I visited a supplier of training equipment to technical colleges. They build a teaching workcell and want a table-top five-axis servo arm with an electric two-jaw parallel gripper to put in it. Students will program it to pick, carry and place parts. They expect to take 100 a year.

What it must do:
- Carry 2 kg in the jaws at full stretch. With the arm level, reach at least 680 mm from the base's turning axis to the middle of the grip.
- With the hand pointing straight down, pick up parts standing on the work surface anywhere from 300 to 500 mm from that axis.
- Turn at least 300° at the base, and make a quarter turn of any joint in 3 s.
- Grip blocks and round bars up to 50 mm.
- When the stop button cuts the motor supply, neither arm nor part may fall.
- A student's wrong command must not break the arm.

What it must fit:
- The work surface is 1.5 mm sheet with 8 mm holes at 50.8 mm pitch. The arm goes on and off it without tools, and its foot may cover 300 x 360 mm.
- Two people carry it: 30 kg at most.
- The customer's controller stands apart. It supplies 24 V through a 15-way D plug and reads encoders and switches through a 37-way one (IEC 60807-3). Both leads leave to the rear.
- Air at 6 bar arrives in two 4 mm tubes and must be available near the hand for optional tools.

Conditions: dry classrooms at 15 to 30 °C, up to six hours a day in term. College technicians repair it with hand tools.

Cost: parts and assembly at most €4,800 each, with no more than €5,000 spent on tooling.

---

**What 2 kg at full stretch asks**

I choose links of 380 and 230 mm and put the grip 153 mm beyond the wrist, which makes 763 mm. The payload alone then loads the shoulder with 2 × 9.81 × 0.763 = 15 N m. With the arm's own weight I estimate 29 N m.

At the elbow the payload gives 7.5 N m, or about 11.5 with forearm and hand. At the wrist it gives 3.0, or about 3.4 with the hand.

Picking sets the elbow's range. With the hand down on a 50 mm part, the wrist is 203 mm below the shoulder. A part 300 mm out needs 112° of elbow bend, so I allow 125° either way.

**Motors in the turret, not in the arm**

Motors at the joints would save belts. But two 0.75 kg braked wrist motors at 610 mm add 9.0 N m at the shoulder, and a 1.45 kg braked elbow motor at 380 mm adds 5.4. That makes about 43 N m, more than the drive I can afford gives. So four motors sit in the turret and toothed belts carry the motion out.

One 35 W planetary gearmotor, 65:1, serves base, shoulder and elbow. It gives 5.2 N m at 52 rpm.

**Shoulder and elbow**

With a single belt stage the shoulder would need about 5.9:1. On an 18-tooth pinion of 5 mm pitch that is a 106-tooth pulley, 168 mm across, beside an arm 92 mm deep. Two stages, 48/18 and 60/20, give 8:1 with nothing larger than 60 teeth: 5.2 × 8 × 0.95² = 37.5 N m against 29.

At the 60 N m peak the last belt pulls 60 / 0.0477 = 1,260 N. At 44 N per mm of width that needs 29 mm, so it is 30 mm wide.

The elbow has 7.27:1 in the turret and a 1:1 belt along the arm. It is rated 20 N m, and the controller's current limit holds it to 32 at peak. The arm belt then pulls 1,260 N on its 32-tooth pulleys. A 19 mm glass-cord belt carries only 54 × 19 = 1,026 N, so this one has carbon cord, good for 1,520.

Both joints turn in flanged sintered-bronze bushes. At rated torque the shoulder's own belt puts 640 N on its left bush, or 6.2 MPa, and the arm belt 705 N on the elbow's right one, or 8.4 MPa. The other belts, preload and the arm's weight add to both, so the full pressure has to be worked out and wear is to be tested.

Both motors have spring-applied brakes. Each holds 0.2 × 65 = 13 N m at the gearhead's shaft, where the shoulder asks 29 / 8 = 3.6.

**A wrist that two motors share**

Two 16 W motors drive two 32-tooth bevel gears, which mesh with one of 52 teeth on the hand. Turning together they pitch it; turning against each other they roll it. Both motors therefore lift the payload: 6 N m rated against 3.4. Roll has 6 N m too, and a 2 kg part held 30 mm off centre asks 0.6.

Without current a loaded hand would drive both gearheads back and sag, so these motors have spring-applied brakes too. Each holds 0.1 × 36 = 3.6 N m at its gearhead's shaft, where the wrist asks 3.4 / 4 / 2 = 0.43. With its brake a wrist motor is 142 mm long, which leaves 48 mm to the far cheek for its lead.

The belts run over free relay pulleys at shoulder and elbow. The controller must therefore correct the wrist whenever those joints move, and the elbow whenever the shoulder does, since its double pulley runs free there too.

**Jaws that stay shut without current**

Parallel links 55 mm long keep the jaws parallel without slideways and open them 77 mm. Spur gears would need another brake. A single-start worm with a 4.4° lead angle locks itself once friction exceeds 0.08, and it turns both fingers at 42:1.

The motor's 0.65 N m gives 0.65 × 42 × 0.3 = 8 N m, or 73 N on each jaw. Crossed 90° grooves locate round bars. Rubber faces line the jaws, 1.5 mm thick, and their grooves, 1.1 mm thick; each face has four pegs, pressed and glued into the jaw.

**The foot and the turning axis**

The plate is 270 x 325 mm, so its stud rows lie six pitches of the grid apart. Three push-locks hold 150 N each. In the worst direction the far lock alone resists 150 × 0.211 = 32 N m, more than the stretched arm's 29, before any weight counts. The weight of arm and part adds 28.2 × 9.81 × 0.135 = 37.

A slewing ball bearing would be stiffer but dearer. A 32 mm hollow spindle in two bronze bushes, 33.5 mm between centres, sees 29 / 0.0335 = 870 N a bush from the stretched arm, or 1.4 MPa. Polyethylene rings take the thrust.

The base drive is 3.33:1 and rated 14 N m. Bringing an estimated 2.5 kg m² to 90°/s in 0.4 s takes 10.

**Stops**

Two hardened pins end the base's travel after 345° and leave the gap over the rear plugs. Rubber buffers stop the shoulder at -26° and 135°. With the lower ones squashed flat, the arm still passes the pedestal by about 6 mm at every heading. A screw head in a groove stops the elbow and takes 32 / 0.0163 = 1,960 N at peak torque. What a blow at full speed adds, at all these stops, must be calculated before release.

**Folded sheet and bar, no castings**

Castings for pedestal, turret and links would need patterns and machining fixtures, which would take most of the tooling money.
- Pedestal, turret and covers are laser-cut steel, folded where needed; the pedestal and the side covers' corners are welded. The weight sits low, where it does no harm.
- Arm and forearm have 3 mm plates of aluminium 6061 and folded 1.2 mm covers of 5052, which bends at an inside radius of one thickness.
- The larger toothed pulleys are turned from ready-toothed aluminium bar, which avoids gear cutting.
- Gripper body and links are sawn from aluminium channel and reamed through both legs at once.
- Shafts are bright bar; rollers and spacers are acetal.

Gearmotors, belts, flanged pinions, bevel gears, worm wheels, bushes, switches and connectors are bought. So are the jaws' rubber faces, which need one small mould.

**Leads and air through the middle**

A slip ring is needless for 345°. Two 6 mm trunks and two 4 mm air tubes rise through the spindle's 20 mm bore and twist. A junction board in the turret feeds the four motors there; the base motor's leads come straight from the rear sockets. A 14-way ribbon passes over spools at shoulder and elbow to a socket on the forearm, flanked by the air outlets, and goes on in a free loop to the gripper motor. The encoders forget their position at switch-off, so each of the five axes has a home switch. The gripper finds zero by stalling.

**Building and repairing it**

The deck with spindle and base motor goes on posts, and the welded pedestal drops over it. Forearm and arm are stacked from the left, each endless belt before the parts to its right. The arm enters the turret sideways, its slack belts slipping over the jackshafts' free ends. The right cheek closes it. Eccentrics, slotted motor seats and rollers tension the belts.

**Check against the brief**

The model that follows still lacks the wrist stops asked for below, and it can't be released without them. The controller's part must be ready before students use the arm.

- Payload and reach: reach met, 763 mm. The drives carry 2 kg there: 37.5 N m against 29 at the shoulder, 20 against 11.5 at the elbow, 6 against 3.4 at the wrist. The jaws' hold on it is to be tested, as below.
- Picking zone: met. The elbow's limit allows 236 mm and the straight arm 575.
- Base turn: met, 345°.
- Quarter turn in 3 s: met. The shoulder is slowest, 90 / 38 = 2.4 s plus short ramps.
- Grip: 50 mm is met with 77 mm of opening. Holding 2 kg by friction is to be tested: at a coefficient of 0.15 bare jaws would hold 2 × 0.15 × 73 = 22 N against 20. That is too little to keep a part from dropping, so the jaws have rubber faces, which at 0.5 hold 2 × 0.5 × 73 = 73 N but will wear. The grip point also draws back up to 14 mm as the jaws open.
- Power cut: met for the arm, since the brakes hold shoulder, elbow and wrist. The worm should keep the jaws shut, but its friction is to be tested; if grease brings it below 0.08, the gripper motor needs a brake.
- Wrong commands: missed in part. Base, shoulder and elbow have stops, whose strength in a blow is still to be calculated; pitch and roll have only the controller's limits, and the forearm or hand can still be driven into the base or the work surface. Pitch and roll need fixed stops, which will cost roll a few degrees. At the 9 N m peak a roll pin 10 mm from the axis takes 900 N, so the pins' size and their seats beside the bevel gears have to be worked out, and so has a place for the pitch stops that the swinging gripper motor leaves free. The controller must also refuse moves that bring forearm or hand against base or work surface, and turn the gripper motor in step with roll: half a turn of the hand alone moves each finger 180 / 42 = 4.3°, which can drop the part or strain the worm. Both have to be agreed with the customer. At the upper shoulder stop I estimate only 1.6 mm to the turret's cover with the buffers flat. Folding and fitting tolerances have to be summed, and the stop moved if they use that up.
- Work surface and foot: met, 270 x 325 mm, push-locks.
- Mass: met by estimate; the pieces sum to about 26 kg. To be weighed.
- Controller and air: met, with both D sockets at the rear, 24 V motors and two 6 bar lines. The air outlets are on the forearm, about 135 mm short of the wrist, so a tool's tubes must cross the wrist in a loop. Their 2 mm bore suits small tools only.
- Classroom duty: to be tested. The joints have no seals and the bushes will wear. The brakes alone give off 4 × 6 = 24 W in the fanless turret, so the motors' temperature in a 30 °C room is still to be calculated.
- Hand-tool repair: met, but slow inside the turret. The outer belts lie just under the side covers. The shoulder and elbow motors, 165 mm long with a 35 mm shaft, can't be drawn straight out between cheeks 190 mm apart, so a cheek must come off. An inner belt means taking the arm out of the turret.
- Cost: not costed; €4,800 an arm and €5,000 of tooling both have to be checked against suppliers' prices first. Sheet metal, one gearmotor type for three axes, plain bushes and toothed bar serve it.

The brief sets no repeatability. Each degree of play in the shoulder's gearhead shows as 1.7 mm at full reach, and the base bushes' play as about 0.6.

design.py (build123d, millimetres) builds the pieces and their assembly, and ends with product, the parts list, where each made piece names the folder of its shop programs. Its other words: bodies: what moves as one, the first standing still; joins: how the copies of a body hold; joints: a tree, each at 0 in the pose drawn; stops: copies that meet at the end of a range; loops: pins that close a linkage; couples: gears, screws, belts and cables; followers: pushed along until they touch; cables: drawn only; order: each copy with the way it comes from, and how far; show: about six seconds of the product at work; stands: false if it is held, hung or bolted down; mounted: what a wall, door or bench holds; yearly: how many are made in a year; spec: the ratings, loads, sizes and flows of such a product; drives: what moves each axis; tools: tool points with their payload; tolerances: datums, sizes and fits that matter, by piece. Part 1 of 4:

FILE: design.py
"""Five-axis servo training arm with a worm-driven parallel gripper."""

import math
from collections import defaultdict
from contextlib import contextmanager
from functools import cache

from build123d import *


# ---------------------------------------------------------------- axes and pose
SHOULDER_Z, UPPER, FORE, TOOL = 385, 380, 230, 153
YAW, SHOULDER, ELBOW, PITCH, ROLL = -7, 114, 113, -24, -25
BASE_TRAVEL, SHOULDER_RANGE, ELBOW_SWING, PITCH_SWING, ROLL_SWING = 345, (-26, 135), 125, 100, 180

# ---------------------------------------------------------------- fits and stock sizes
RUN, TIGHT, END_PLAY = 0.04, 0.03, 0.1  # off a running shaft, on a pressed one, along a stack
EDGE = 0.5  # lead-in chamfer
DOWEL_PRESS = 0.02  # the undersize reamer for a pressed dowel
PITCH_OF = {2: 0.4, 2.5: 0.45, 3: 0.5, 4: 0.7, 5: 0.8, 6: 1}
CLEAR = {2: 2.4, 2.5: 2.9, 3: 3.4, 4: 4.5, 5: 5.5, 6: 6.6}
CLINCH_HOLE, CLINCH_BODY, GROMMET_HOLE = {4: 5.4, 5: 6.4}, {4: 7.9, 5: 8.7}, 7
KEYS = {12: (4, 4, 20, 2.5, 1.8), 32: (8, 7, 25, 4, 3.3)}  # DIN 6885 A, by shaft: width, height, length, depth in the shaft and in the hub
DOWEL_D, SMALL_DOWEL_D, SINK = 5, 3, 2.24  # the last is an ISO 10642 head, in diameters
SHIM = 0.5  # DIN 988 shims are drawn at this thickness, and chosen from 0.1 to 1 to leave the end play
CLIPS = {6: (12, 0.7), 7: (14, 0.9), 8: (16, 1), 12: (23, 1.3)}  # DIN 6799, groove: outside, thickness
GT = {3: (0.38, 0.9, 1.15, 0.3, 1.25), 5: (0.57, 1.5, 1.95, 0.55, 1.85)}  # by pitch: pitch line over the tips, groove's radius and depth, tip radius, belt's back
FLAT = 0.6  # depth of a set screw's flat
HOME_LIFT = 4  # a home switch operates 14.5 +-1 above its holes and resets 0.8 higher; a cam presses it to 12.9 and lets it out to 16.9
HOME_ARC, SWITCH_SLIDE = 130, 2  # a cam's low land, which makes half a turn with its ramps, and the slots that set a switch
SWITCH_T, SWITCH_HOLES, ROLLER_AT, ROLLER_R, LEVER_AT, LEVER_SWING = 6.4, 9.5, (8, 10.5), 2.4, (-7.75, 7.3), 15  # V4 microswitch
DSUB = {15: (39.2, 33.3, 24.7, 28.8), 37: (69.4, 63.5, 54.9, 59.1)}  # IEC 60807-3: flange, screws, shell, cut-out for rear mounting

# ---------------------------------------------------------------- base
# The plate lies flat on the perforated work surface, whose top is therefore at PLATE_Z. Studs and locks pass through its holes; on a plain table the studs are feet.
GRID, GRID_HOLE, TABLE_T = 50.8, 8, 1.5  # the work surface
PLATE_W, PLATE_FRONT, PLATE_Z, PLATE_T, LOCK_D, LOCK_INSETS = 270, -97, 4, 4, 7, (10, 24)
PLATE_TOP = PLATE_Z + PLATE_T
PLATE_BACK = PLATE_FRONT + 6 * GRID + 2 * LOCK_INSETS[0]
GRID_ROWS, LOCK_X = (PLATE_FRONT + LOCK_INSETS[0], PLATE_BACK - LOCK_INSETS[0]), 1.5 * GRID
LOCKS = [(-LOCK_X, GRID_ROWS[0]), (-LOCK_X, GRID_ROWS[1]), (LOCK_X, GRID_ROWS[1])]
STUDS = [(s * 2.5 * GRID, y) for s in (-1, 1) for y in GRID_ROWS]
STUD_HEAD, STUD_SHANK, STUD_PRESS, STUD_D = (12, 1), 9, 0.06, GRID_HOLE - 0.3
HATCH = (-52, -12, 52, 165)  # the base motor and its belt are set and changed through it
BOLT_HOLES = [(x, y) for x in (-120, 120) for y in (PLATE_FRONT + 31, PLATE_BACK - 31)]
PED_X, PED_FRONT, PED_BACK, PED_EAVES, PED_TOP, PED_T, PED_FOOT = 111, -52, 183, 178, 229, 1.5, 20
PED_TOP_X = PED_X - (PED_TOP - PED_EAVES)
PED_SCREWS = [(x, y) for x in (10 - PED_X, PED_X - 10) for y in (PED_FRONT + 22, PED_BACK - 22)]
PED_GROMMET = (50, -43)
PANEL_W, PANEL_Z, PANEL_H, PANEL_SEAM = 99.7, 103, 126, 0.3
PANEL_SCREWS = [(x, z) for x in (6.5, 84) for z in (PANEL_Z - 53, PANEL_Z + 53)]
SOCKETS = {15: (-34, 116), 37: (-59, 105)}
AIR_INLETS, AIR_TUBE, AIR_BORE, AIR_HOLE = [(-11, 195), (11, 195)], 4, 2, 5.2
DECK_Z, DECK_T, DECK_X, DECK_FRONT, DECK_BACK, DECK_WINDOW, DECK_NOTCH = 190, 10, 80, -46, 166, (-28, 52, 28, 136), (20, 150)
DECK_TOP = DECK_Z + DECK_T
POSTS, POST_D = [(x, y) for x in (-68, 68) for y in (-30, 152)], 16
HOUSING_TOP, HOUSING_D, HOUSING_FLANGE, HOUSING_PILOT, HOUSING_BORE, HOUSING_R = 240, 64, 88, 48, 38, 38
HOUSING_BOTTOM, RING_D, RING_T = DECK_Z - 3.5, 56, 3
SPINDLE_D, SPINDLE_BORE, SPINDLE_FLANGE, SPINDLE_SPIGOT, SPINDLE_R, SPINDLE_BOTTOM = 32, 20, 70, 38, 27, 146.5
BASE_PULLEY_Z, SPINDLE_KEY_Z, CIRCLIP = 151, 167, (30.3, 1.5, 40)  # DIN 471: groove, thickness, outside
STOP_R, STOP_D, STOP_PINS, SPINDLE_FLAT = 38.5, 5, (16, 26), (1, 16)
MOTOR_PLATE_Z, MOTOR_PLATE_T, STANDOFF_D = 152, 4, 12
BASE_BELT, BASE_TEETH = 425, 60
TRUNK_D, TRUNK_Y, TRUNK_TIE_Z, TRUNK_HOLE, AIR_RISERS = 6, 4, 66, 30, [(-6.5, 2.4), (-6.5, -2.4)]
BASE_SWITCH_Z, BASE_SWITCH_AIM = PED_TOP + 15, 150

# ---------------------------------------------------------------- turret (y forward, z from the shoulder axis)
TURRET = [(46, -145), (46, -20), (-30, 54), (-220, -30), (-220, -145)]  # outline of the covers
CHEEK_X, CHEEK_T, RIM_X, FACET, COVER_T = 95, 3, 117, 24, 1
CHEEK_OUT = CHEEK_X + CHEEK_T
COVER_SCREW_X, COVER_SCREWS = 106, {0: 69, 2: 100, 3: 57}  # side of the outline: how far along it
TAB_W = 20
HOOD_START, HOOD_TABS, HOOD_TAB = 72, {2: 81, 3: 32}, 16  # the centre cover, likewise along the outline
FLOOR_Z, FLOOR_T, FLOOR_SKIRT, PAD_W, PAD_L, PAD_T = -119, 3, 23, 104, 92, 6
FLOOR_SCREWS = [(y, FLOOR_Z - 15) for y in (30, -85, -200)]
APRON = [(32, FLOOR_Z), (32, -95), (4, -75)]
BOARD_AT, BOARD_SIZE, BOARD_HOLES, BOARD_RISE, BOARD_T = (56, -4), (66, 64), (58, 56), 8, 1.6
BOARD_SOCKETS = {"power": (-13, -23), "signal": (-15, -8), "ribbon": (-15, 8), "shoulder": (13, -24), "wrist left": (10.5, -15), "elbow": (13, -6),
                 "wrist right": (10.5, 3), "shoulder home": (10, 14), "elbow home": (21, 14)}
SHOULDER_D, JACK_D, JACK_END, JACK_DRIVEN, JACK_FLATS = 16, 12, 104.5, 132, ((31, 47), (117, 132))
JACK_KEYS, THROW, ECCENTRIC_D, ECCENTRIC_BORE, ECCENTRIC_L, ECCENTRIC_FLANGE = (48, 120), 2.5, 24, 15, 9, (38, 3)
ECCENTRIC_SCREW_R, ECCENTRIC_SWING, SPANNER_HOLE = 15.5, 70, 3
BUFFER_D, BUFFER_BORE, BUFFER_L, BUFFER_RUN = 12, 8, 6, 43  # the shoulder's stops, and where they meet the arm plates' edges
COLLAR_D, COLLAR_PLAY, SHOULDER_CAM_R, SHOULDER_CAM_T, SHOULDER_CAM_LOW = 22, 0.6, 15, 8, 180
OUTER_BELT_X = 106.5
# diameter, length, pilot, screw radius, screw, shaft
MOTORS = {"large": (52, 135, 20, 20, 5, 12), "braked": (52, 165, 20, 20, 5, 12), "small": (40, 142, 14, 16, 4, 8)}
MOTOR_SHAFT_L, MOTOR_KEY_Z, MOTOR_SLIDE = 35, 23, 3.5
MOTOR_TEETH, WHEEL_TEETH, SHOULDER_TEETH, ELBOW_TEETH, RELAY_TEETH = 18, 48, 60, 32, 40
# side, motor, pitch, motor pinion, jackshaft pinion, driven pulley, inner belt (length, bearing, x, width), outer belt (length, bearing, width)
TRAINS = {"shoulder": (-1, "braked", 5, MOTOR_TEETH, 20, SHOULDER_TEETH, (425, 246, 47, 30), (400, 176, 15)),
          "elbow": (1, "braked", 5, MOTOR_TEETH, 22, SHOULDER_TEETH, (360, 235, 39.8, 15), (300, 212, 15)),
          "wrist right": (1, "small", 3, 20, 24, RELAY_TEETH, (375, 204, 28.7, 9), (225, 167, 9)),
          "wrist left": (-1, "small", 3, 20, 24, RELAY_TEETH, (255, 203, 28.7, 9), (240, 172, 9))}

# ---------------------------------------------------------------- upper arm and forearm (y along the link, z toward the header)
SIDE_T, SKIN_T, SKIN_DROP, SKIN_GAP, SKIN_FLANGE, SKIN_LIP, SCREW_INSET = 3, 1.2, 0.4, 0.1, 15, 6, 8
SLIT, MITRE_GAP, MITRE_WIDE, MITRE_TIP = 0.6, 0.7, 1.5, 2.9  # the cut beside a lip, and the pointed one in a window's corner
LIP_LATE = 10  # under its rounded edge a side lip starts this far from the corner, so that the end lip's die passes it
ARM_X, ARM_ROOT, ARM_TIP, ARM_HEEL = 79, 46, 34, 30
ARM_OUT = ARM_X + SIDE_T
ARM_SKIN_START, FORK_START, FORK_X, FORK_END = 52, 295, 56, 366
ARM_SCREWS, ARM_FLANGE_END = (61, 170, 288), 300  # beyond its last screw a flange drops to a lip, which lets rollers and pulleys in from the side
ARM_TENSION = {"elbow": (70, -10), "wrist": (299, 14)}
ROD_D, IDLER_D, IDLER_X, ROD_SLOT, ROD_SLACK = 8, 20, 54.5, 18, 2  # a rod's slot runs inward from ROD_SLACK outside its place
ROD_WASHER, SPRING_WASHERS = (15, 1.2), {4: (7.6, 0.9), 5: (9.2, 1.2)}  # outside, thickness
ELBOW_ROD_D, ELBOW_IDLER_D, ELBOW_SLOT, IDLER_RIM = 10, 32, 14, (3, 1.2)
SHOULDER_BOLT_R, SHOULDER_SPIN, ELBOW_BOLT_R = 28, 105, 14
ELBOW_D, ELBOW_END, ELBOW_CAM_R, ELBOW_CAM_W, ELBOW_CAM_LOW, ELBOW_BELT_X, ELBOW_BELT_W, ELBOW_HUB_END = 12, 88.5, 25, 7, 90, 55.4, 19, 77.6
ELBOW_STOP_R, ELBOW_STOP_AT, ELBOW_GROOVE, WHEEL_DOWEL_R, ELBOW_SEAT, ELBOW_SEAT_D = 16.3, 225, (9, 4.2), 17.5, 19, 8
SPOOL_X, SPOOL_WAIST_X, SPOOL_D, SPOOL_WAIST = 17, 10, 44, 26
RELAY_X, RELAY_W, INNER_BELT_X, WRIST_BELT_X, WRIST_BELT_W = 17.2, {SHOULDER_D: 21, ELBOW_D: 22}, 17.7, 28.7, 9
WASHER_X, WASHER_T, WASHER_D = RELAY_X + RELAY_W[SHOULDER_D] + END_PLAY, 1, 44
SPACER_X, SPACER_T = RELAY_X + RELAY_W[ELBOW_D] + 0.2, 1.5
STACK_X = WASHER_X + WASHER_T + END_PLAY
FORE_X, FORE_ROOT, FORE_TIP = 45.5, 38, 22.5
FORE_OUT = FORE_X + SIDE_T
FORE_SKIN, FORE_FLANGES, FORE_SCREWS = (-2, 203), ((-2, 84), (114, 184)), (50, 176)
WINDOW_X, WINDOW_TOP, WINDOW_UNDER, SLOT_X, SLOT_START = 33, 45, 61, 21, 107
FORE_TENSION, FORE_SLOT, HEADER_Y, AIR_X = (99, -13), 10, 95, 25  # the slot lies under its washer
GUARD_R, GUARD_TAIL, GUARD_L, GUARD_H, GUARD_ROUND, GUARD_SCREWS = 18, 11, 54, 7.5, 2, (176, 243)
GUARD_WALL, GUARD_POCKET = 1.5, (-24, 8.5, 0, 10)  # over the switch's screws and the bush

# ---------------------------------------------------------------- wrist and gripper (y along the roll axis, from the wrist centre)
STUB_D, STUB_START, STUB_END, BLOCK_X, BLOCK_Y, BLOCK_Z, BLOCK_UNDER, BLOCK_SCREW_X, BLOCK_SET_X = 10, 7.8, 54, 21, (-9, 7), 10, 12, 11, 18
SIDE_TEETH, CROWN_TEETH, BEVEL_FACE, SIDE_BACK, SIDE_HUB, CROWN_BACK, CROWN_HUB = 32, 52, 5, 28.3, 17, 19, 26  # module 1
HUB_SCREW_Z, STUB_HOLE, BRACKET_PILOT, BEVEL_BACKLASH, SIDE_BORE = 4, 4.1, 10.3, 0.06, 13
SIDE_DOWELS, CROWN_DOWELS = (11.4, (90, 270)), (16, (60, 240))  # radius and angles
DRIVE_SLOT_W, DRIVE_SLOT_TRAVEL, DRIVE_SLOT_DEPTH, DOWEL_PROUD = SMALL_DOWEL_D + 0.05, 0.6, 3, 2.7
ROLL_CAM_D, ROLL_CAM_T, ROLL_RAMP, ROLL_CAM_SHANK, ROLL_CAM_AT = 13, 4.5, 30, (4, 3), (14, 115)  # a stud on the crown gear's underside
WRIST_CAM_R, WRIST_FLANGE_X, WRIST_FLANGE_D, WRIST_COLLAR_T, PITCH_CAM_W, PITCH_CAM_LOW = 13, 38, 41, 6, 5, -25
HUB_NECK, HUB_D, HUB_Y, HUB_SPIGOT, HUB_SCREWS = 48, 56, 29, 25, (17, 7.5)
ROLL_D, ROLL_NECK, ROLL_COLLAR = 14, 11, 1.5
ROLL_THREAD, ROLL_HEAD_Y, ROLL_HEAD, ROLL_SLOT = 12, 35, (21, 4), (3, 2)
CROWN_END = ROLL_HEAD_Y - SHIM
GRIP_MOTOR_Y, GRIP_MOTOR_SCREW_X, BRACKET_W, BRACKET_T, TIES = -19, 13, 34, 2, (-56, -68)
BODY_X, BODY_Y, BODY_H, BODY_Z, BODY_WALL = 51.5, 38, 40, 16, 3
PIVOT_Y, PIVOT_X, PIVOT_GAP, LINK_L, PIN_D, PIN_BUSH = 60, 22, 22, 55, 4, 7
LINK_W, LINK_Z, LINK_WALL, LINK_END, LINK_SHUT, LINK_OPEN = 12.5, 11.5, 2.5, 6, 2, 41.5
WORM_MODULE, WORM_WHEEL_TEETH, WORM_WHEEL_W, WORM_D, WORM_L, WORM_SHAFT, DRIVE_PIN = 0.8, 42, 8, 12, 14, 8, (3, 10)
WORM_HELIX, LINK_NOTCH, WORM_BACKLASH, WORM_WHEEL_D, THROAT_SHIFT = 4.4, 19, 0.1, 36.2, 1.1
SIDE_PLAY = 0.3  # at each side of a link and of a wheel, for the channels' and the fold's tolerance
WORM_LEAD = math.pi * WORM_MODULE / math.cos(math.radians(WORM_HELIX))
CENTRE_X, CENTRE_Y, CENTRE_Z, CENTRE_SCREW, CENTRE_SINK = 9.2, 70.5, 12.95, (6.2, 74), 2.8
THRUST_Y, THRUST_D, THRUST_H, THRUST_RING = 68, 10, 4, 1.3  # thrust ball bearing F4-10M
CARRIER_T, CARRIER_WEB, CARRIER_EAR = 3, (7.5, 22), 6.5
JAW_T, JAW_W, JAW_Y, JAW_L, JAW_SCREW_Z, JAW_VEE = 12, 23, 122, 44, 6, 6
JAW_FACE, PEG_D, PEG_L, PEG_INSET = 1.5, 3, 4, 3  # the rubber face, and the pegs near its corners
JAW_GAP = 0.05
RIBBON_WAYS, RIBBON_PITCH = 14, 1.27


# ================================================================ geometry helpers
def polar(radius, angle, centre=(0, 0)):
    return (centre[0] + radius * math.cos(math.radians(angle)), centre[1] + radius * math.sin(math.radians(angle)))


def square(radius, centre=(0, 0), turn=0):
    """Four holes on a circle."""
    return [polar(radius, turn + 45 + 90 * k, centre) for k in range(4)]


def pair(radius, angles=(0, 180)):
    """Two dowels on a circle."""
    return [polar(radius, angle) for angle in angles]


def between(a, b, run, left=0):
    """The point `run` along the line from a to b, and `left` to the left of it."""
    ux, uy = ((q - p) / math.dist(a, b) for p, q in zip(a, b))
    return (a[0] + ux * run - uy * left, a[1] + uy * run + ux * left)


def bearing(a, b):
    return math.degrees(math.atan2(b[1] - a[1], b[0] - a[0]))


def turn_at(a, b, c):
    return (bearing(b, c) - bearing(a, b) + 180) % 360 - 180


def shifted(points, by):
    """An open polyline moved to its left."""
    inner = [between(b, c, by * math.tan(math.radians(turn_at(a, b, c) / 2)), by) for a, b, c in zip(points, points[1:], points[2:])]
    return [between(*points[:2], 0, by), *inner, between(points[-1], points[-2], 0, -by)]


def bent(points, t):
    """Section of a strip that lies left of the polyline, bent at one thickness' radius."""
    turns = [0, *(turn_at(*three) for three in zip(points, points[1:], points[2:])), 0]
    outer = [(*p, t * (2 if a > 0 else 1 if a else 0)) for p, a in zip(points, turns)]
    inner = [(*p, t * (1 if a > 0 else 2 if a else 0)) for p, a in zip(shifted(points, t), turns)]
    return outer + inner[::-1]


def rectangle(x0, y0, x1, y1, radius=0):
    return [(x0, y0, radius), (x1, y0, radius), (x1, y1, radius), (x0, y1, radius)]


def figure(plane, corners):
    """A sketch through corners (x, y) or (x, y, radius)."""
    with BuildSketch(plane) as sketch:
        Polygon(*[c[:2] for c in corners], align=None)
        for x, y, radius in (c for c in corners if len(c) > 2 and c[2]):
            fillet(sketch.vertices().sort_by_distance((x, y, 0))[0], radius)
    return sketch.sketch


def slab(plane, corners, height, mode=Mode.ADD):
    extrude(figure(plane, corners), abs(height), dir=plane.z_dir * math.copysign(1, height), mode=mode)


def rounds(plane, points, d, height, mode=Mode.ADD):
    with BuildSketch(plane) as sketch:
        with Locations(*points):
            Circle(d / 2)
    extrude(sketch.sketch, abs(height), dir=plane.z_dir * math.copysign(1, height), mode=mode)


def holes(plane, points, d, depth):
    """Holes along the plane's normal; a negative depth goes against it."""
    rounds(plane, points, d, depth, Mode.SUBTRACT)


def tapped(plane, points, d, depth):
    """Blind threads, with the core hole drilled 3 pitches deeper."""
    holes(plane, points, d, depth)
    holes(plane, points, d - PITCH_OF[d], depth + math.copysign(3 * PITCH_OF[d], depth))


def slots(plane, points, d, travel, angle, depth):
    with BuildSketch(plane) as sketch:
        with Locations(*points):
            SlotCenterToCenter(travel, d, rotation=angle)
    extrude(sketch.sketch, depth, dir=plane.z_dir, mode=Mode.SUBTRACT)


def arc_slot(plane, radius, start, arc, d):
    with BuildSketch(plane) as sketch:
        with BuildLine() as line:
            CenterArc((0, 0), radius, start, arc)
        SlotArc(line.line.edge(), d)
    return sketch.sketch


def spun(outline, mode=Mode.ADD):
    """Revolves an outline of (radius, z) about Z."""
    revolve(figure(Plane.XZ, outline), Axis.Z, mode=mode)


def stepped(steps, bore=0, edge=EDGE, mode=Mode.ADD):
    """Revolves steps (diameter, z from, z to) round a bore, with a chamfer at each end."""
    outline = [p for d, z0, z1 in steps for p in ((d / 2, z0), (d / 2, z1))]
    (r0, z0), (r1, z1), r = outline[0], outline[-1], bore / 2
    inside = [(r + edge, z1), (r, z1 - edge), (r, z0 + edge), (r + edge, z0)] if bore else [(0, z1), (0, z0)]
    spun([(r0 - edge, z0), (r0, z0 + edge), *outline[1:-1], (r1, z1 - edge), (r1 - edge, z1), *inside], mode)


def flat(radius, z0, z1, depth=FLAT, angle=0):
    slab(Plane.XY.offset(z0).rotated((0, 0, angle)), rectangle(radius - depth, -radius, radius + 1, radius), z1 - z0, Mode.SUBTRACT)


def clip_groove(shaft, groove, z, side=1):
    z1 = z + side * (CLIPS[groove][1] + 0.05)
    spun(rectangle(groove / 2, min(z, z1), shaft, max(z, z1)), Mode.SUBTRACT)


def keyway(shaft, z0, z1):
    """In a hub, opposite the set screw."""
    width, *_, rise = KEYS[shaft]
    slab(Plane.XY.offset(z0), rectangle(-shaft / 2 - rise, -width / 2, 0, width / 2), z1 - z0, Mode.SUBTRACT)


def key_seats(shaft, middles):
    width, _, length, sunk, _ = KEYS[shaft]
    slots(Plane.YZ.offset(-shaft / 2), [(0, z) for z in middles], width, length - width, 90, sunk)


def low_land(radius, middle):
    """A home cam's low side: the ramp's far end, the arc's start, its middle, its end, and the other ramp's far end."""
    low = radius - HOME_LIFT
    ends = [polar(low, middle + s * HOME_ARC / 2) for s in (-1, 1)]
    ramps = [polar(radius + 2, middle + s * (HOME_ARC / 2 + 90), end) for s, end in zip((-1, 1), ends)]
    return ramps[0], ends[0], polar(low, middle), ends[1], ramps[1]


def half_moon(radius, middle, z0, z1):
    """The switch is pressed all the way on one side of home and free on the other, which tells the controller which way to search."""
    first, *arc, last = low_land(radius, middle)
    with BuildSketch(Plane.XY.offset(z0)) as waste:
        with BuildLine():
            Line(first, arc[0])
            ThreePointArc(*arc)
            Line(arc[2], last)
            ThreePointArc(last, polar(math.hypot(*last), middle), first)
        make_face()
    extrude(waste.sketch, z1 - z0, dir=(0, 0, 1), mode=Mode.SUBTRACT)


def side_hole(d, z, reach):
    """A radial hole along +X."""
    holes(Plane.YZ, [(0, z)], d, reach)


def bend(plane, a, b, angle, t, radius=None):
    """Bends the edge a-b of a sheet that stands on the plane, left of that edge; returns the plane of the next face."""
    radius = radius or t
    start, end = plane.from_local_coords(a), plane.from_local_coords(b)
    along, middle = (end - start).normalized(), (start + end) / 2
    axis = Axis(middle + plane.z_dir * (t + radius if angle > 0 else -radius), along * math.copysign(1, -angle))
    cut = Plane(middle, x_dir=along, z_dir=along.cross(plane.z_dir))
    half = (end - start).length / 2
    revolve(figure(cut, rectangle(-half, 0, half, t)), axis, abs(angle))
    turned = lambda v: v.rotate(Axis((0, 0, 0), axis.direction), abs(angle))
    return Plane(axis.position + turned(middle - axis.position), x_dir=-along, z_dir=turned(plane.z_dir))


def flange(plane, a, b, height, t, way=-1, corner=0):
    """Folds a square flange, flush with the edge a-b, with a relief at its ends; returns its plane (y from the end of the bend)."""
    length, leg = math.dist(a, b), height - 2 * t
    notch = [(-t, -1), (length + t, -1), (length + t, 2.6 * t), (length, 2.6 * t), (length, 2 * t), (0, 2 * t), (0, 2.6 * t), (-t, 2.6 * t)]
    slab(plane, [between(a, b, *p) for p in notch], t, Mode.SUBTRACT)
    face = bend(plane, between(a, b, 0, 2 * t), between(a, b, length, 2 * t), 90 * way, t)
    slab(face, [(-length / 2, 0), (length / 2, 0), (length / 2, leg, corner), (-length / 2, leg, corner)], t)
    return face


def edge_plane(root, tip, length, drop=SKIN_DROP + SKIN_T):
    """The plane under a link's cover, along its tapering edge."""
    slope = math.asin((root - tip) / length)
    normal = Vector(0, math.sin(slope), math.cos(slope))
    return Plane(normal * (root - drop), x_dir=(1, 0, 0), z_dir=normal)


ARM_EDGE, FORE_EDGE = edge_plane(ARM_ROOT, ARM_TIP, UPPER), edge_plane(FORE_ROOT, FORE_TIP, FORE)


def edge_screws(edge, runs):
    """(y, z) of the cover screws in a side plate, above and below."""
    points = [edge.from_local_coords((0, run, SKIN_T - SCREW_INSET)) for run in runs]
    return [(p.Y, side * p.Z) for side in (1, -1) for p in points]


def on_outline(side, run, inside=0):
    return between(TURRET[side], TURRET[side + 1], run, inside)


def switch_spot(centre, cam_r, aim, offset=ROLLER_AT[0], hand=1):
    """Middle of a switch that points along `aim` with its roller on the cam, and its two holes."""
    reach = ROLLER_AT[1] + math.sqrt((cam_r + ROLLER_R + 0.05) ** 2 - (offset - ROLLER_AT[0]) ** 2)
    middle = polar(-offset * hand, aim + 90, polar(-reach, aim, centre))
    return middle, [polar(s * SWITCH_HOLES / 2, aim + 90, middle) for s in (-1, 1)]


BASE_SWITCH = switch_spot((0, 0), SPINDLE_FLANGE / 2, BASE_SWITCH_AIM, hand=-1)
SHOULDER_SWITCH = switch_spot((0, 0), SHOULDER_CAM_R, 90, hand=-1)
ELBOW_SWITCH = switch_spot((UPPER, 0), ELBOW_CAM_R, 0)
WRIST_SWITCH = switch_spot((FORE, 0), WRIST_CAM_R, 0, 0)
CHEEK_GROMMET = (12, -46)
BUFFER_AT = tuple(ARM_EDGE.from_local_coords((0, BUFFER_RUN, SKIN_DROP + SKIN_T + BUFFER_D / 2 + 0.02)))[1:]
SHOULDER_STOPS = [polar(math.hypot(*BUFFER_AT), end + s * bearing((0, 0), BUFFER_AT)) for end, s in zip(SHOULDER_RANGE, (-1, 1))]


# ================================================================ belts and pulleys
def tip_r(pitch, teeth):
    return pitch * teeth / math.tau - GT[pitch][0]


@cache
def tooth_section(pitch, teeth):
    """Toothed bar for GT belts: each groove's round bottom flares into the tip radii."""
    _, bottom, depth, corner, _ = GT[pitch]
    tip = tip_r(pitch, teeth)
    low, high = tip - depth + bottom, tip - corner
    half = math.degrees(math.acos((low**2 + high**2 - (bottom + corner) ** 2) / (2 * low * high)))
    flanks = [between((low, 0), polar(high, s * half), bottom) for s in (-1, 1)]
    with BuildLine() as tooth:
        RadiusArc(polar(tip, -half), flanks[0], -corner)
        ThreePointArc(flanks[0], (tip - depth, 0), flanks[1])
        RadiusArc(flanks[1], polar(tip, half), -corner)
        RadiusArc(polar(tip, half), polar(tip, 360 / teeth - half), -tip)
    with BuildSketch() as section:
        make_face([edge.rotate(Axis.Z, 360 * k / teeth) for k in range(teeth) for edge in tooth.edges()])
    return section.sketch


def toothed_bar(pitch, teeth, z0, z1):
    extrude(tooth_section(pitch, teeth).moved(Pos(0, 0, z0)), z1 - z0, dir=(0, 0, 1))


def pulley(pitch, teeth, steps, bore):
    """A length of toothed bar, turned to steps; the step without a diameter keeps its teeth."""
    toothed_bar(pitch, teeth, steps[0][1] - 1, steps[-1][2] + 1)
    stepped([(d or 2 * tip_r(pitch, teeth) + 0.2, z0, z1) for d, z0, z1 in steps], bore, 0.35, Mode.INTERSECT)


def centres(pitch, small, large, length):
    """Centre distance for a belt of that length."""
    spare = length / 4 - pitch * (small + large) / 8
    return spare + math.sqrt(spare**2 - (pitch * (large - small) / math.pi) ** 2 / 8)


BASE_MOTOR_AT = (0, centres(5, MOTOR_TEETH, BASE_TEETH, BASE_BELT))
STANDOFFS = [(x, BASE_MOTOR_AT[1] + y) for x in (-38, 38) for y in (-26, 26)]
JACK_AT = {n: polar(centres(t[2], t[4], t[5], t[6][0]), t[6][1]) for n, t in TRAINS.items()}
ECCENTRIC_AT = {n: polar(THROW, t[6][1] + 90, JACK_AT[n]) for n, t in TRAINS.items()}  # drawn in the middle of their throw
ECCENTRIC_SCREWS = [polar(ECCENTRIC_SCREW_R, TRAINS[n][6][1] + turn, at) for n, at in ECCENTRIC_AT.items() for turn in (0, 180)]
MOTOR_AT = {n: polar(centres(t[2], t[3], WHEEL_TEETH, t[7][0]), t[7][1], JACK_AT[n]) for n, t in TRAINS.items()}


def belt_runs(wheels, out):
    """The straight runs round wheels (x, y, radius; negative for an idler on the back), `out` from the tooth side."""
    runs = []
    for (*a, ra), (*b, rb) in zip(wheels, wheels[1:] + wheels[:1]):
        normal = bearing(a, b) - math.degrees(math.acos((ra - rb) / math.dist(a, b)))
        runs.append((polar(ra + out, normal, a), polar(rb + out, normal, b), normal))
    return runs


def belt_length(pitch, wheels):
    runs = belt_runs(wheels, GT[pitch][0])
    arcs = sum(abs(r + GT[pitch][0]) * math.radians((math.copysign(1, r) * (runs[k][2] - runs[k - 1][2])) % 360) for k, (_, _, r) in enumerate(wheels))
    return pitch * round((arcs + sum(math.dist(a, b) for a, b, _ in runs)) / pitch)


def make_belt(pitch, width, wheels):
    """A GT belt; the teeth that lie in the pulleys are left out."""
    _, bottom, depth, _, back = GT[pitch]
    with BuildPart() as belt:
        with BuildSketch():
            for out, mode in ((back, Mode.ADD), (0, Mode.SUBTRACT)):
                runs = belt_runs(wheels, out)
                with BuildLine() as line:
                    for k, (a, b, normal) in enumerate(runs):
                        *centre, r = wheels[k]
                        wrap = (math.copysign(1, r) * (normal - runs[k - 1][2])) % 360
                        ThreePointArc(runs[k - 1][1], polar(r + out, normal - math.copysign(wrap / 2, r), centre), a)
                        free = [math.sqrt(2 * depth * max(w[2], 0)) + pitch for w in (wheels[k], wheels[(k + 1) % len(wheels)])]
                        count = 0 if out else int((math.dist(a, b) - sum(free)) / pitch) + 1
                        tooth = ((-bottom, 0), (-bottom / 2, depth - 0.1), (bottom / 2, depth - 0.1), (bottom, 0))
                        Polyline(a, *[between(a, b, free[0] + n * pitch + u, v) for n in range(count) for u, v in tooth], b)
                make_face(line.edges(), mode=mode)
        extrude(amount=width)
    return belt.part


def idler(at, pitch, d=IDLER_D):
    return (*at, -d / 2 - GT[pitch][4])


RELAY_R, ELBOW_R = tip_r(3, RELAY_TEETH), tip_r(5, ELBOW_TEETH)
BELTS = {"Base belt": (5, 15, [(0, 0, tip_r(5, BASE_TEETH)), (*BASE_MOTOR_AT, tip_r(5, MOTOR_TEETH))]),
         "Elbow arm belt": (5, ELBOW_BELT_W, [(0, 0, ELBOW_R), idler(ARM_TENSION["elbow"], 5, ELBOW_IDLER_D), (UPPER, 0, ELBOW_R)]),
         "Wrist arm belt": (3, WRIST_BELT_W, [(0, 0, RELAY_R), (UPPER, 0, RELAY_R), idler(ARM_TENSION["wrist"], 3)]),
         "Forearm belt": (3, WRIST_BELT_W, [(0, 0, RELAY_R), idler(FORE_TENSION, 3), (FORE, 0, RELAY_R)]),
         **{f"{n.capitalize()} inner belt": (t[2], t[6][3], [(0, 0, tip_r(t[2], t[5])), (*JACK_AT[n], tip_r(t[2], t[4]))]) for n, t in TRAINS.items()},
         **{f"{n.capitalize()} motor belt": (t[2], t[7][2], [(*JACK_AT[n], tip_r(t[2], WHEEL_TEETH)), (*MOTOR_AT[n], tip_r(t[2], t[3]))]) for n, t in TRAINS.items()}}
PINION_RIM, PINION_HUB = 1.3, 7
PINION_Z = OUTER_BELT_X - PINION_RIM - CHEEK_X  # from the motor's face
MOTOR_PINIONS = {5: "Large motor pinion", 3: "Small motor pinion"}
# pitch, teeth, width, bore; those of 5 mm pitch are keyed
PINIONS = {**{MOTOR_PINIONS[t[2]]: (t[2], t[3], t[7][2], MOTORS[t[1]][5]) for t in TRAINS.values()},
           **{f"{n.split()[0].capitalize()} pinion": (t[2], t[4], t[6][3], JACK_D) for n, t in TRAINS.items()}}


def pinion_screw_z(width):
    return width + 2 * PINION_RIM + PINION_HUB / 2


# ================================================================ standard and bought parts
def hex_socket(across, z, depth):
    with BuildSketch(Plane.XY.offset(z)) as sketch:
        RegularPolygon(across / 2, 6, major_radius=False)
    extrude(sketch.sketch, -depth, mode=Mode.SUBTRACT)


def shank(d, length):
    return [(d / 2, 0), (d / 2, 0.12 * d - length), (0.38 * d, -length), (0, -length)]


def make_button_screw(d, length):
    head, high, key = {3: (5.7, 1.65, 2), 4: (7.6, 2.2, 2.5), 5: (9.5, 2.75, 3), 6: (10.5, 3.3, 4)}[d]
    with BuildPart() as screw:
        with BuildSketch(Plane.XZ):
            with BuildLine():
                Polyline((head / 2, 0.15 * high), (head / 2, 0), *shank(d, length), (0, high), (0.62 * key, high))
                RadiusArc((0.62 * key, high), (head / 2, 0.15 * high), 0.6 * head)
            make_face()
        revolve(axis=Axis.Z)
        hex_socket(key, high, 0.6 * high)
    return screw.part


def make_cap_screw(d, length):
    head, key = {4: (7, 3), 5: (8.5, 4)}[d]
    with BuildPart() as screw:
        spun([(0, d), (head / 2, d, 0.1 * d), (head / 2, 0), *shank(d, length)])
        hex_socket(key, d, 0.55 * d)
    return screw.part


def make_pan_screw(d, length):
    head, high = {2: (4, 1.6), 3: (5.6, 2.4)}[d]
    with BuildPart() as screw:
        spun([(0, high), (head / 2, high, 0.55 * high), (head / 2, 0), *shank(d, length)])
        for x, y in ((0.5 * d, 0.1 * d), (0.1 * d, 0.5 * d)):
            slab(Plane.XY.offset(high), rectangle(-x, -y, x, y), -0.6 * high, Mode.SUBTRACT)
    return screw.part


def make_countersunk_screw(d, length):
    with BuildPart() as screw:
        spun([(0, 0), (SINK * d / 2, 0), (d / 2, (1 - SINK) * d / 2), *shank(d, length)[1:]])
        hex_socket({2.5: 1.5, 4: 2.5, 5: 3}[d], 0, 0.45 * d)
    return screw.part


def make_set_screw(d, length):
    with BuildPart() as screw:
        spun([(0, 0), *shank(d, length)])
        hex_socket(d / 2, 0, 0.4 * length)
    return screw.part


def make_nut(d, across, high):
    with BuildPart() as nut:
        with BuildSketch():
            RegularPolygon(across / 2, 6, major_radius=False, rotation=30)
            Circle(d / 2, mode=Mode.SUBTRACT)
        extrude(amount=high)
    return nut.part


def make_sleeve(bore, outside, length, flange_d=0, flange_t=0):
    """A bush, washer or spacer on z = 0."""
    with BuildPart() as sleeve:
        collar = [(outside / 2, 0), (flange_d / 2, 0), (flange_d / 2, -flange_t)] if flange_d else [(outside / 2, 0)]
        spun([(bore / 2, length), (outside / 2, length), *collar, (bore / 2, -flange_t)])
    return sleeve.part


def make_spring_washer(d):
    """Pressed flat."""
    outside, t = SPRING_WASHERS[d]
    with BuildPart() as washer:
        spun(rectangle(d / 2 + 0.1, 0, outside / 2, t))
        slab(Plane.XY, rectangle(0, -0.2, outside, 0.2), t, Mode.SUBTRACT)
    return washer.part


def make_clinch_nut(d):
    with BuildPart() as nut:
        spun([(d / 2, -0.9), (CLINCH_HOLE[d] / 2, -0.9), (CLINCH_HOLE[d] / 2, 0), (CLINCH_BODY[d] / 2, 0), (CLINCH_BODY[d] / 2, 2), (d / 2, 2)])
    return nut.part


def make_circlip():
    groove, t, outside = CIRCLIP
    with BuildPart() as clip:
        rounds(Plane.XY, [(0.9, 0)], outside - 3.6, t)
        lugs = [polar(outside / 2 - 2.6, 180 + s * 12) for s in (-1, 1)]
        rounds(Plane.XY, lugs, 5.6, t)
        holes(Plane.XY, [(0, 0)], groove, t)
        holes(Plane.XY, lugs, 2.5, t)
        slab(Plane.XY, rectangle(-outside, -1, 0, 1), t, Mode.SUBTRACT)
    return clip.part


def make_key(shaft):
    width, high, length, *_ = KEYS[shaft]
    with BuildPart() as key:
        with BuildSketch():
            SlotOverall(length, width)
        extrude(amount=high)
    return key.part


def make_dowel(d, length):
    with BuildPart() as pin:
        stepped([(d, 0, length)], edge=d / 10)
    return pin.part


def make_clip(groove):
    outside, t = CLIPS[groove]
    with BuildPart() as clip:
        rounds(Plane.XY, [(0, 0)], outside, t)
        holes(Plane.XY, [(0, 0)], groove, t)
        slab(Plane.XY, [(0, -0.43 * groove), (-0.4 * groove, -0.43 * groove), (-outside, -0.7 * groove), (-outside, 0.7 * groove), (-0.4 * groove, 0.43 * groove), (0, 0.43 * groove)], t, Mode.SUBTRACT)
    return clip.part


def make_grommet(hole, wall):
    r, lip = hole / 2, 1
    with BuildPart() as grommet:
        spun([(r / 2, -lip), (r + lip, -lip), (r + lip, 0), (r, 0), (r, wall), (r + lip, wall), (r + lip, wall + lip), (r / 2, wall + lip)])
    return grommet.part


def make_trunk_grommet():
    """A slit rubber bush that grips both trunks and both air tubes."""
    r = TRUNK_HOLE / 2
    with BuildPart() as grommet:
        spun([(0, -0.8), (r + 1.2, -0.8), (r + 1.2, 0), (r, 0), (r, FLOOR_T), (r + 3, FLOOR_T), (r + 3, FLOOR_T + 2), (r - 4, FLOOR_T + 8), (0, FLOOR_T + 8)])
        holes(Plane.XY.offset(-0.8), [(0, -TRUNK_Y), (0, TRUNK_Y)], TRUNK_D, FLOOR_T + 9)
        holes(Plane.XY.offset(-0.8), AIR_RISERS, AIR_TUBE, FLOOR_T + 9)
    return grommet.part


def make_trunk_tie():
    """Round a post and the two trunks beside it."""
    with BuildPart() as tie:
        for grow, mode in ((1, Mode.ADD), (0, Mode.SUBTRACT)):
            extrude(link_outline(Plane.XY, 0, POST_D / 2 + grow, (POST_D + TRUNK_D) / 2, TRUNK_D + 0.1 + grow), 3, mode=mode)
        slab(Plane.XY.offset(-0.7), rectangle(-POST_D / 2 - 4, -2.2, -POST_D / 2 - 0.3, 2.2, 0.6), 4.4)
    return tie.part


def make_push_lock():
    """A bead keeps the grommet in the plate, and the plunger spreads its barb under the work surface. The two are drawn as one, latched."""
    r, bead, barb, under = LOCK_D / 2, GRID_HOLE / 2 - 0.1, GRID_HOLE / 2 + 0.4, -PLATE_T - TABLE_T
    with BuildPart() as lock:
        spun([(0, 19), (7, 18.5, 1), (7, 15.5), (3, 13), (3, 6), (5, 5), (5, 0), (r, 0), (r, -PLATE_T), (bead, -PLATE_T - 0.1), (bead, under), (barb, under - 0.2), (2.6, -7.8), (0, -7.8)])
    return lock.part


def make_switch():
    with BuildPart() as switch:
        slab(Plane.XY, rectangle(-9.9, -3, 9.9, 7, 0.8), SWITCH_T)
        for x in (-8, 0, 8):
            slab(Plane.XY.offset(2), rectangle(x - 0.3, -6, x + 0.3, -3), 2.4)
        holes(Plane.XY, [(s * SWITCH_HOLES / 2, 0) for s in (-1, 1)], CLEAR[2], SWITCH_T)
    return switch.part


def make_switch_lever():
    """The roller lever, pressed by its cam."""
    (x, y), (u, v), plane = ROLLER_AT, LEVER_AT, Plane.XY.offset(1.2)
    with BuildPart() as lever:
        slab(plane, [(u - 0.25, v), (u + 0.25, v), (u + 0.25, 7.7), (x + 1, 8), (x + 1, y), (x - 1, y), (x - 1, 8.4), (u - 0.25, 8.1)], 4)
        rounds(plane, [LEVER_AT], 0.56, 4)
        rounds(plane, [ROLLER_AT], 2 * ROLLER_R, 4)
    return lever.part


def make_gearmotor(size):
    """Planetary gearhead, motor, brake if it has one, and encoder, behind the face at z = 0."""
    d, length, pilot, screw_r, screw, shaft = MOTORS[size]
    with BuildPart() as motor:
        stepped([(d - 10, -length, 16 - length), (d - 2, 16 - length, -0.9 * d), (d, -0.9 * d, 0), (pilot, 0, 2)])
        holes(Plane.XY.offset(2), [(0, 0)], shaft + 0.1, -14)
        holes(Plane.XY, square(screw_r), screw, -10)
    return motor.part


def make_motor_shaft(size):
    d = MOTORS[size][5]
    with BuildPart() as shaft:
        stepped([(d - 0.02, -12, MOTOR_SHAFT_L)])
        flat(d / 2, 12, MOTOR_SHAFT_L)
        if d in KEYS:
            key_seats(d, [MOTOR_KEY_Z])
    return shaft.part

def make_gripper_motor():
    with BuildPart() as motor:
        spun([(0, -3), (17.5, -3), (17.5, -28, 2), (15, -33, 2), (15, -72, 2), (16, -75, 2), (16, -96, 4), (0, -96)])
        holes(Plane.XY, [(0, 0)], 4.1, -8)
        holes(Plane.XY, [(s * GRIP_MOTOR_SCREW_X, 0) for s in (-1, 1)], 3, -7)
    return motor.part


def make_gripper_motor_face():
    with BuildPart() as face:
        stepped([(34, -3, 0), (10, 0, 1.5)], 4.1, 0.3)
        holes(Plane.XY, [(s * GRIP_MOTOR_SCREW_X, 0) for s in (-1, 1)], 3, -3)
        heads = [polar(13.5, a) for a in (90, 215, 325)]
        holes(Plane.XY, heads, 5.4, -0.4)
        rounds(Plane.XY.offset(-0.4), heads, 4.6, 0.3)
    return face.part


def make_gripper_motor_shaft():
    with BuildPart() as shaft:
        stepped([(3.98, -8, 12)], edge=0.3)
        flat(2, 3, 12, 0.5)
    return shaft.part


def make_cable_tie():
    with BuildPart() as tie:
        for grow, mode in ((1, Mode.ADD), (0, Mode.SUBTRACT)):
            with BuildSketch():
                Circle(15 + grow)
                Polygon((-14 - grow, 5), (14 + grow, 5), (10 + grow, 19.3 + grow), (-10 - grow, 19.3 + grow), align=None)
            extrude(amount=3, mode=mode)
        slab(Plane.XY.offset(-0.7), rectangle(-2.2, -19, 2.2, -15.3, 0.6), 4.4)
    return tie.part


def make_pinion(pitch, teeth, width, bore):
    """A stock pulley with two flanges and a hub."""
    rim, top = 2 * tip_r(pitch, teeth) + 4, width + 2 * PINION_RIM
    with BuildPart() as pinion:
        toothed_bar(pitch, teeth, 0.8, top - 0.8)
        holes(Plane.XY, [(0, 0)], bore + 2, top)
        stepped([(rim, 0, 0.8), (bore + 4, 0.8, top - 0.8), (rim, top - 0.8, top), (bore + 8, top, top + PINION_HUB)], bore, 0.3)
        side_hole(4, pinion_screw_z(width), bore)
        if pitch == 5:
            keyway(bore, 0, top + PINION_HUB)
    return pinion.part


def involute(radius, module, at_radius, backlash):
    """Half the angle of a 20 degree tooth gap at a radius."""
    base = radius * math.cos(math.radians(20))
    unrolled = lambda r: math.tan(math.acos(min(base / r, 1))) - math.acos(min(base / r, 1))
    return math.degrees((math.pi * module / 2 + backlash) / (2 * radius) + unrolled(at_radius) - unrolled(radius))


def tooth_gap(plane, radius, module, backlash, scale=1, shift=0, top=1.3):
    """A sketch of one gap, about the pitch point, with x outward."""
    backlash -= 2 * shift * math.tan(math.radians(20))
    radii = [radius + shift + h * module for h in (-1.25, -1 / 2, 1 / 3, top)]
    flank = [polar(r * scale, involute(radius, module, r, backlash), (-radius * scale, 0)) for r in radii]
    with BuildSketch(plane) as gap:
        with BuildLine():
            Spline(*flank)
            Spline(*[(x, -y) for x, y in flank])
            for x, y in (flank[0], flank[-1]):
                Line((x, y), (x, -y))
        make_face()
    return gap.sketch


BEVEL_REACH = math.hypot(SIDE_TEETH, CROWN_TEETH) / 2
BEVEL_TOE = 1 - BEVEL_FACE / BEVEL_REACH
CROWN_FACE = BEVEL_TOE * (SIDE_TEETH / 2 + CROWN_TEETH / BEVEL_REACH)


def bevel_gear(teeth, mate, back, hub, hub_end, bore, pins):
    """A module 1 straight bevel gear, with its apex at the origin. The gear maker bores it, turns its hub, slots it and hardens its teeth to order.
    The hub centres it, and two dowels drive it through radial slots in its back."""
    cone, reach, toe = math.atan2(teeth, mate), BEVEL_REACH, BEVEL_TOE
    point = lambda f, h: (f * (reach * math.sin(cone) + h * math.cos(cone)), f * (reach * math.cos(cone) - h * math.sin(cone)))
    section = lambda f: Plane((point(f, 0)[0], 0, point(f, 0)[1]), x_dir=(math.cos(cone), 0, -math.sin(cone)), z_dir=(math.sin(cone), 0, math.cos(cone)))
    gap = loft([tooth_gap(section(f), teeth / 2 / math.cos(cone), 1, BEVEL_BACKLASH, f) for f in (toe - 0.02, 1.02)], ruled=True, mode=Mode.PRIVATE)
    spun([(bore / 2, point(toe, -2)[1]), point(toe, -2), point(toe, 1), point(1, 1), point(1, -2.2), (point(1, -2.2)[0], back), (hub / 2, back), (hub / 2, hub_end, 0.5), (bore / 2, hub_end)])
    add([gap.rotate(Axis.Z, 360 * k / teeth) for k in range(teeth)], mode=Mode.SUBTRACT)
    slots(Plane.XY.offset(back - DRIVE_SLOT_DEPTH), pair(*pins), DRIVE_SLOT_W, DRIVE_SLOT_TRAVEL, pins[1][0], DRIVE_SLOT_DEPTH)


def make_side_gear():
    with BuildPart() as gear:
        bevel_gear(SIDE_TEETH, CROWN_TEETH, SIDE_BACK, SIDE_HUB + TIGHT, SIDE_HUB_END, SIDE_BORE, SIDE_DOWELS)
    return gear.part


def make_crown_gear():
    with BuildPart() as gear:
        bevel_gear(CROWN_TEETH, SIDE_TEETH, CROWN_BACK, CROWN_HUB + TIGHT, CROWN_END, ROLL_D, CROWN_DOWELS)
        flat(CROWN_HUB / 2, CROWN_BACK + 1, CROWN_END)
        holes(Plane.XY.offset(CROWN_FACE), [polar(*ROLL_CAM_AT)], ROLL_CAM_SHANK[0], ROLL_CAM_SHANK[1] + 0.3)
    return gear.part


def make_thrust_shaft_ring():
    with BuildPart() as ring:
        stepped([(THRUST_D - 0.2, 0, THRUST_RING)], PIN_D, 0.1)
    return ring.part


def make_thrust_seat_ring():
    with BuildPart() as ring:
        stepped([(THRUST_D - 0.6, THRUST_RING + 0.05, THRUST_H - THRUST_RING), (THRUST_D, THRUST_H - THRUST_RING, THRUST_H)], PIN_D + 0.2, 0.1)
    return ring.part


def d_shape(ways, grow=0):
    half = DSUB[ways][2] / 2 + grow
    return [(-half + 1.2, -4 - grow, 2), (half - 1.2, -4 - grow, 2), (half, 4 + grow, 2), (-half, 4 + grow, 2)]


def d_cut_out(ways):
    """Lets the plug's shell through, over the socket's nose."""
    half, high, radius = DSUB[ways][3] / 2 + 0.5, 11.4 / 2, 3.3
    return [(-half + 2, -high, radius), (half - 2, -high, radius), (half, high, radius), (-half, high, radius)]


def d_screws(ways):
    return [(s * DSUB[ways][1] / 2, 0) for s in (-1, 1)]


def make_d_shell(ways):
    """A D socket's shell, with its flange behind z = 0 and two threaded inserts."""
    with BuildPart() as shell:
        slab(Plane.XY, rectangle(-DSUB[ways][0] / 2, -6.2, DSUB[ways][0] / 2, 6.2, 1), -1)
        rounds(Plane.XY, d_screws(ways), 5.4, -6)
        slab(Plane.XY, d_shape(ways), 6)
        slab(Plane.XY.offset(-1), d_shape(ways, -0.5), 7, Mode.SUBTRACT)
        holes(Plane.XY, d_screws(ways), 3, -6)
    return shell.part


def make_d_insert(ways):
    with BuildPart() as insert:
        slab(Plane.XY.offset(-7), d_shape(ways, -0.5), 13.2)
        holes(Plane.XY.offset(6.2), [((k - (ways - 1) / 2) * 1.385, -1.42 if k % 2 else 1.42) for k in range(ways)], 1.1, -3)
    return insert.part


def make_jack_post():
    with BuildPart() as post:
        with BuildSketch():
            RegularPolygon(2.4, 6, major_radius=False)
            Circle(1.25, mode=Mode.SUBTRACT)
        extrude(amount=5)
        spun([(0, 0.5), (1.5, 0.5), *shank(3, 6)[1:]])
    return post.part


def make_hex_pillar(d, length, stud):
    with BuildPart() as post:
        with BuildSketch():
            RegularPolygon(d / 2 + 1, 6, major_radius=False)
        extrude(amount=length)
        spun([(0, 0), *shank(d, stud)])
        holes(Plane.XY.offset(length), [(0, 0)], d, -6)
    return post.part


def make_ribbon_plug():
    with BuildPart() as plug:
        slab(Plane.XY, rectangle(-DSUB[15][0] / 2, -6.2, DSUB[15][0] / 2, 6.2, 1.5), 6)
        slab(Plane.XY, rectangle(-13.6, -6.2, 13.6, 6.2, 0.5), 15)
        slab(Plane.XY, d_shape(15, 0.1), 5.2, Mode.SUBTRACT)
        slab(Plane.XY.offset(15), rectangle(-10, -3, 10, 3), -1, Mode.SUBTRACT)
        holes(Plane.XY, d_screws(15), CLEAR[3], 6)
    return plug.part


AIR_TAIL = [(3, -10, -6), (5, -6, 0)]  # a barb for the tube, and the bulkhead's thread


def make_air_inlet():
    with BuildPart() as inlet:
        stepped([*AIR_TAIL, (3, 0, 6.5)], edge=0.3)
        with BuildSketch():
            RegularPolygon(3.5, 6, major_radius=False)
        extrude(amount=2.5)
        holes(Plane.XY.offset(-10), [(0, 0)], AIR_BORE, 16.5)
    return inlet.part


def make_air_fitting():
    with BuildPart() as fitting:
        stepped([*AIR_TAIL, (7.5, 0, 13)], AIR_BORE, 0.2)
        holes(Plane.XY.offset(13), [(0, 0)], 5.2, -4)
    return fitting.part


def make_air_collar():
    with BuildPart() as collar:
        spun([(1.6, -4), (2.6 + TIGHT / 2, -4), (2.6 + TIGHT / 2, 1), (3.8, 1), (3.8, 3.5, 0.8), (1.6, 3.5)])
    return collar.part


# ================================================================ base
PLATE_SCREWS = {5: POSTS, 4: PED_SCREWS}


def make_base_plate():
    with BuildPart() as plate:
        slab(Plane.XY, rectangle(-PLATE_W / 2, PLATE_FRONT, PLATE_W / 2, PLATE_BACK, 5), PLATE_T)
        slab(Plane.XY, rectangle(*HATCH, 8), PLATE_T, Mode.SUBTRACT)
        holes(Plane.XY, STUDS, STUD_SHANK, PLATE_T)
        holes(Plane.XY, BOLT_HOLES, CLEAR[6], PLATE_T)
        holes(Plane.XY, [(s * LOCK_X, y) for s in (-1, 1) for i in LOCK_INSETS for y in (PLATE_FRONT + i, PLATE_BACK - i)], LOCK_D, PLATE_T)
        for d, points in PLATE_SCREWS.items():  # sunk, so that the plate lies flat on the work surface
            with Locations(*[Plane((*at, 0), z_dir=(0, 0, -1)) for at in points]):
                CounterSinkHole(CLEAR[d] / 2, SINK * d / 2, PLATE_T, 90)
    return plate.part


def make_foot_stud():
    head, high = STUD_HEAD
    with BuildPart() as stud:
        stepped([(STUD_D, 0, PLATE_Z + 0.3), (STUD_SHANK + STUD_PRESS, PLATE_Z + 0.3, PLATE_TOP), (head, PLATE_TOP, PLATE_TOP + high)])
    return stud.part


def pillar(d, length, screw, depth):
    """A round spacer, tapped at both ends."""
    stepped([(d, 0, length)])
    tapped(Plane.XY, [(0, 0)], screw, depth)
    tapped(Plane.XY.offset(length), [(0, 0)], screw, -depth)


def make_post():
    with BuildPart() as post:
        pillar(POST_D, DECK_Z - PLATE_TOP, 5, 14)
    return post.part


def make_motor_standoff():
    with BuildPart() as standoff:
        pillar(STANDOFF_D, DECK_Z - MOTOR_PLATE_Z - MOTOR_PLATE_T, 5, 11)
    return standoff.part


DECK_STOP = polar(STOP_R, 90 + YAW + 2 * math.degrees(math.asin((STOP_D + 0.02) / 2 / STOP_R)))  # the pulley's pin stands against it


def make_deck():
    """The air tubes go down through the notch in its back."""
    half = [(DECK_X, DECK_FRONT, 6), (DECK_X, DECK_BACK, 6), (DECK_NOTCH[0], DECK_BACK, 4), (*DECK_NOTCH, 6)]
    with BuildPart() as deck:
        slab(Plane.XY, half + [(-x, y, r) for x, y, r in half[::-1]], DECK_T)
        slab(Plane.XY, rectangle(*DECK_WINDOW, 10), DECK_T, Mode.SUBTRACT)
        holes(Plane.XY, [(0, 0)], HOUSING_PILOT + 0.2, DECK_T)
        holes(Plane.XY, square(HOUSING_R), 5, DECK_T)
        holes(Plane.XY, POSTS + STANDOFFS, CLEAR[5], DECK_T)
        holes(Plane.XY, [DECK_STOP], STOP_D - DOWEL_PRESS, DECK_T)
    return deck.part


def motor_seat(plane, size, centre, angle, depth, slide=2 * MOTOR_SLIDE):
    """Slots for a gearmotor's pilot and screws, along its belt."""
    _, _, pilot, screw_r, screw, _ = MOTORS[size]
    slots(plane, [centre], pilot + 0.4, slide, angle, depth)
    slots(plane, square(screw_r, centre, angle), CLEAR[screw], slide, angle, depth)


def make_motor_plate():
    _, _, pilot, screw_r, screw, _ = MOTORS["large"]
    with BuildPart() as plate:
        slab(Plane.XY, rectangle(-47, -37, 47, 37, 6), MOTOR_PLATE_T)
        holes(Plane.XY, [(0, 0)], pilot + 0.4, MOTOR_PLATE_T)
        holes(Plane.XY, square(screw_r), CLEAR[screw], MOTOR_PLATE_T)
        slots(Plane.XY, [(x, y - BASE_MOTOR_AT[1]) for x, y in STANDOFFS], CLEAR[5], 2 * MOTOR_SLIDE, 90, MOTOR_PLATE_T)
    return plate.part


def make_bearing_housing():
    with BuildPart() as housing:
        stepped([(HOUSING_PILOT, HOUSING_BOTTOM - DECK_TOP, 0), (HOUSING_FLANGE, 0, 8), (HOUSING_D, 8, HOUSING_TOP - DECK_TOP)], HOUSING_BORE)
        holes(Plane.XY, square(HOUSING_R), CLEAR[5], 8)
    return housing.part


def make_thrust_ring():
    with BuildPart() as ring:
        stepped([(RING_D, 0, RING_T)], SPINDLE_D + 0.4, 0.3)
    return ring.part


SPINDLE_Z = HOUSING_TOP + RING_T
PAD_Z = SHOULDER_Z + FLOOR_Z - FLOOR_T - PAD_T
BASE_PULLEY_TOP = HOUSING_BOTTOM - RING_T - END_PLAY
BASE_BELT_Z = MOTOR_PLATE_Z + OUTER_BELT_X - CHEEK_X
CIRCLIP_Z = BASE_PULLEY_Z - END_PLAY - CIRCLIP[1]
BASE_HOME = BASE_SWITCH_AIM  # the flat meets the roller with the arm over the pedestal's front


def make_spindle():
    low, top = SPINDLE_BOTTOM - SPINDLE_Z, PAD_Z - SPINDLE_Z
    with BuildPart() as spindle:
        stepped([(SPINDLE_D - RUN, low, 0), (SPINDLE_FLANGE, 0, top), (SPINDLE_SPIGOT, top, top + PAD_T - 1)], SPINDLE_BORE, 1)
        holes(Plane.XY, square(SPINDLE_R), 6, top)
        holes(Plane.XY, pair(SPINDLE_R), DOWEL_D - DOWEL_PRESS, top)
        spun(rectangle(CIRCLIP[0] / 2, CIRCLIP_Z - SPINDLE_Z, SPINDLE_D, BASE_PULLEY_Z - SPINDLE_Z), Mode.SUBTRACT)
        flat(SPINDLE_D / 2, BASE_PULLEY_Z - SPINDLE_Z, low + SPINDLE_FLAT[1], SPINDLE_FLAT[0])
        key_seats(SPINDLE_D, [SPINDLE_KEY_Z - SPINDLE_Z])
        flat(SPINDLE_FLANGE / 2, 0, top, HOME_LIFT, BASE_HOME)
    return spindle.part


BASE_HUB = BASE_BELT_Z - 1 - BASE_PULLEY_Z


def make_base_pulley():
    """The key carries the drive and the stop's blow, the circlip holds the turret down, and the set screw only keeps the end play."""
    high = BASE_PULLEY_TOP - BASE_PULLEY_Z
    with BuildPart() as wheel:
        pulley(5, BASE_TEETH, [(52, 0, BASE_HUB), (None, BASE_HUB, high)], SPINDLE_D)
        keyway(SPINDLE_D, 0, high)
        holes(Plane.XY.offset(BASE_HUB), [(0, STOP_R)], STOP_D - DOWEL_PRESS, high - BASE_HUB)
        side_hole(6, BASE_HUB / 2, 26)
    return wheel.part


PED_OUTLINE = [(PED_X, 0), (PED_X, PED_EAVES - PLATE_TOP), (PED_TOP_X, PED_TOP - PLATE_TOP), (-PED_TOP_X, PED_TOP - PLATE_TOP), (-PED_X, PED_EAVES - PLATE_TOP), (-PED_X, 0)]
PED_STRIP = [(PED_X - PED_FOOT, 0), *PED_OUTLINE, (PED_FOOT - PED_X, 0)]
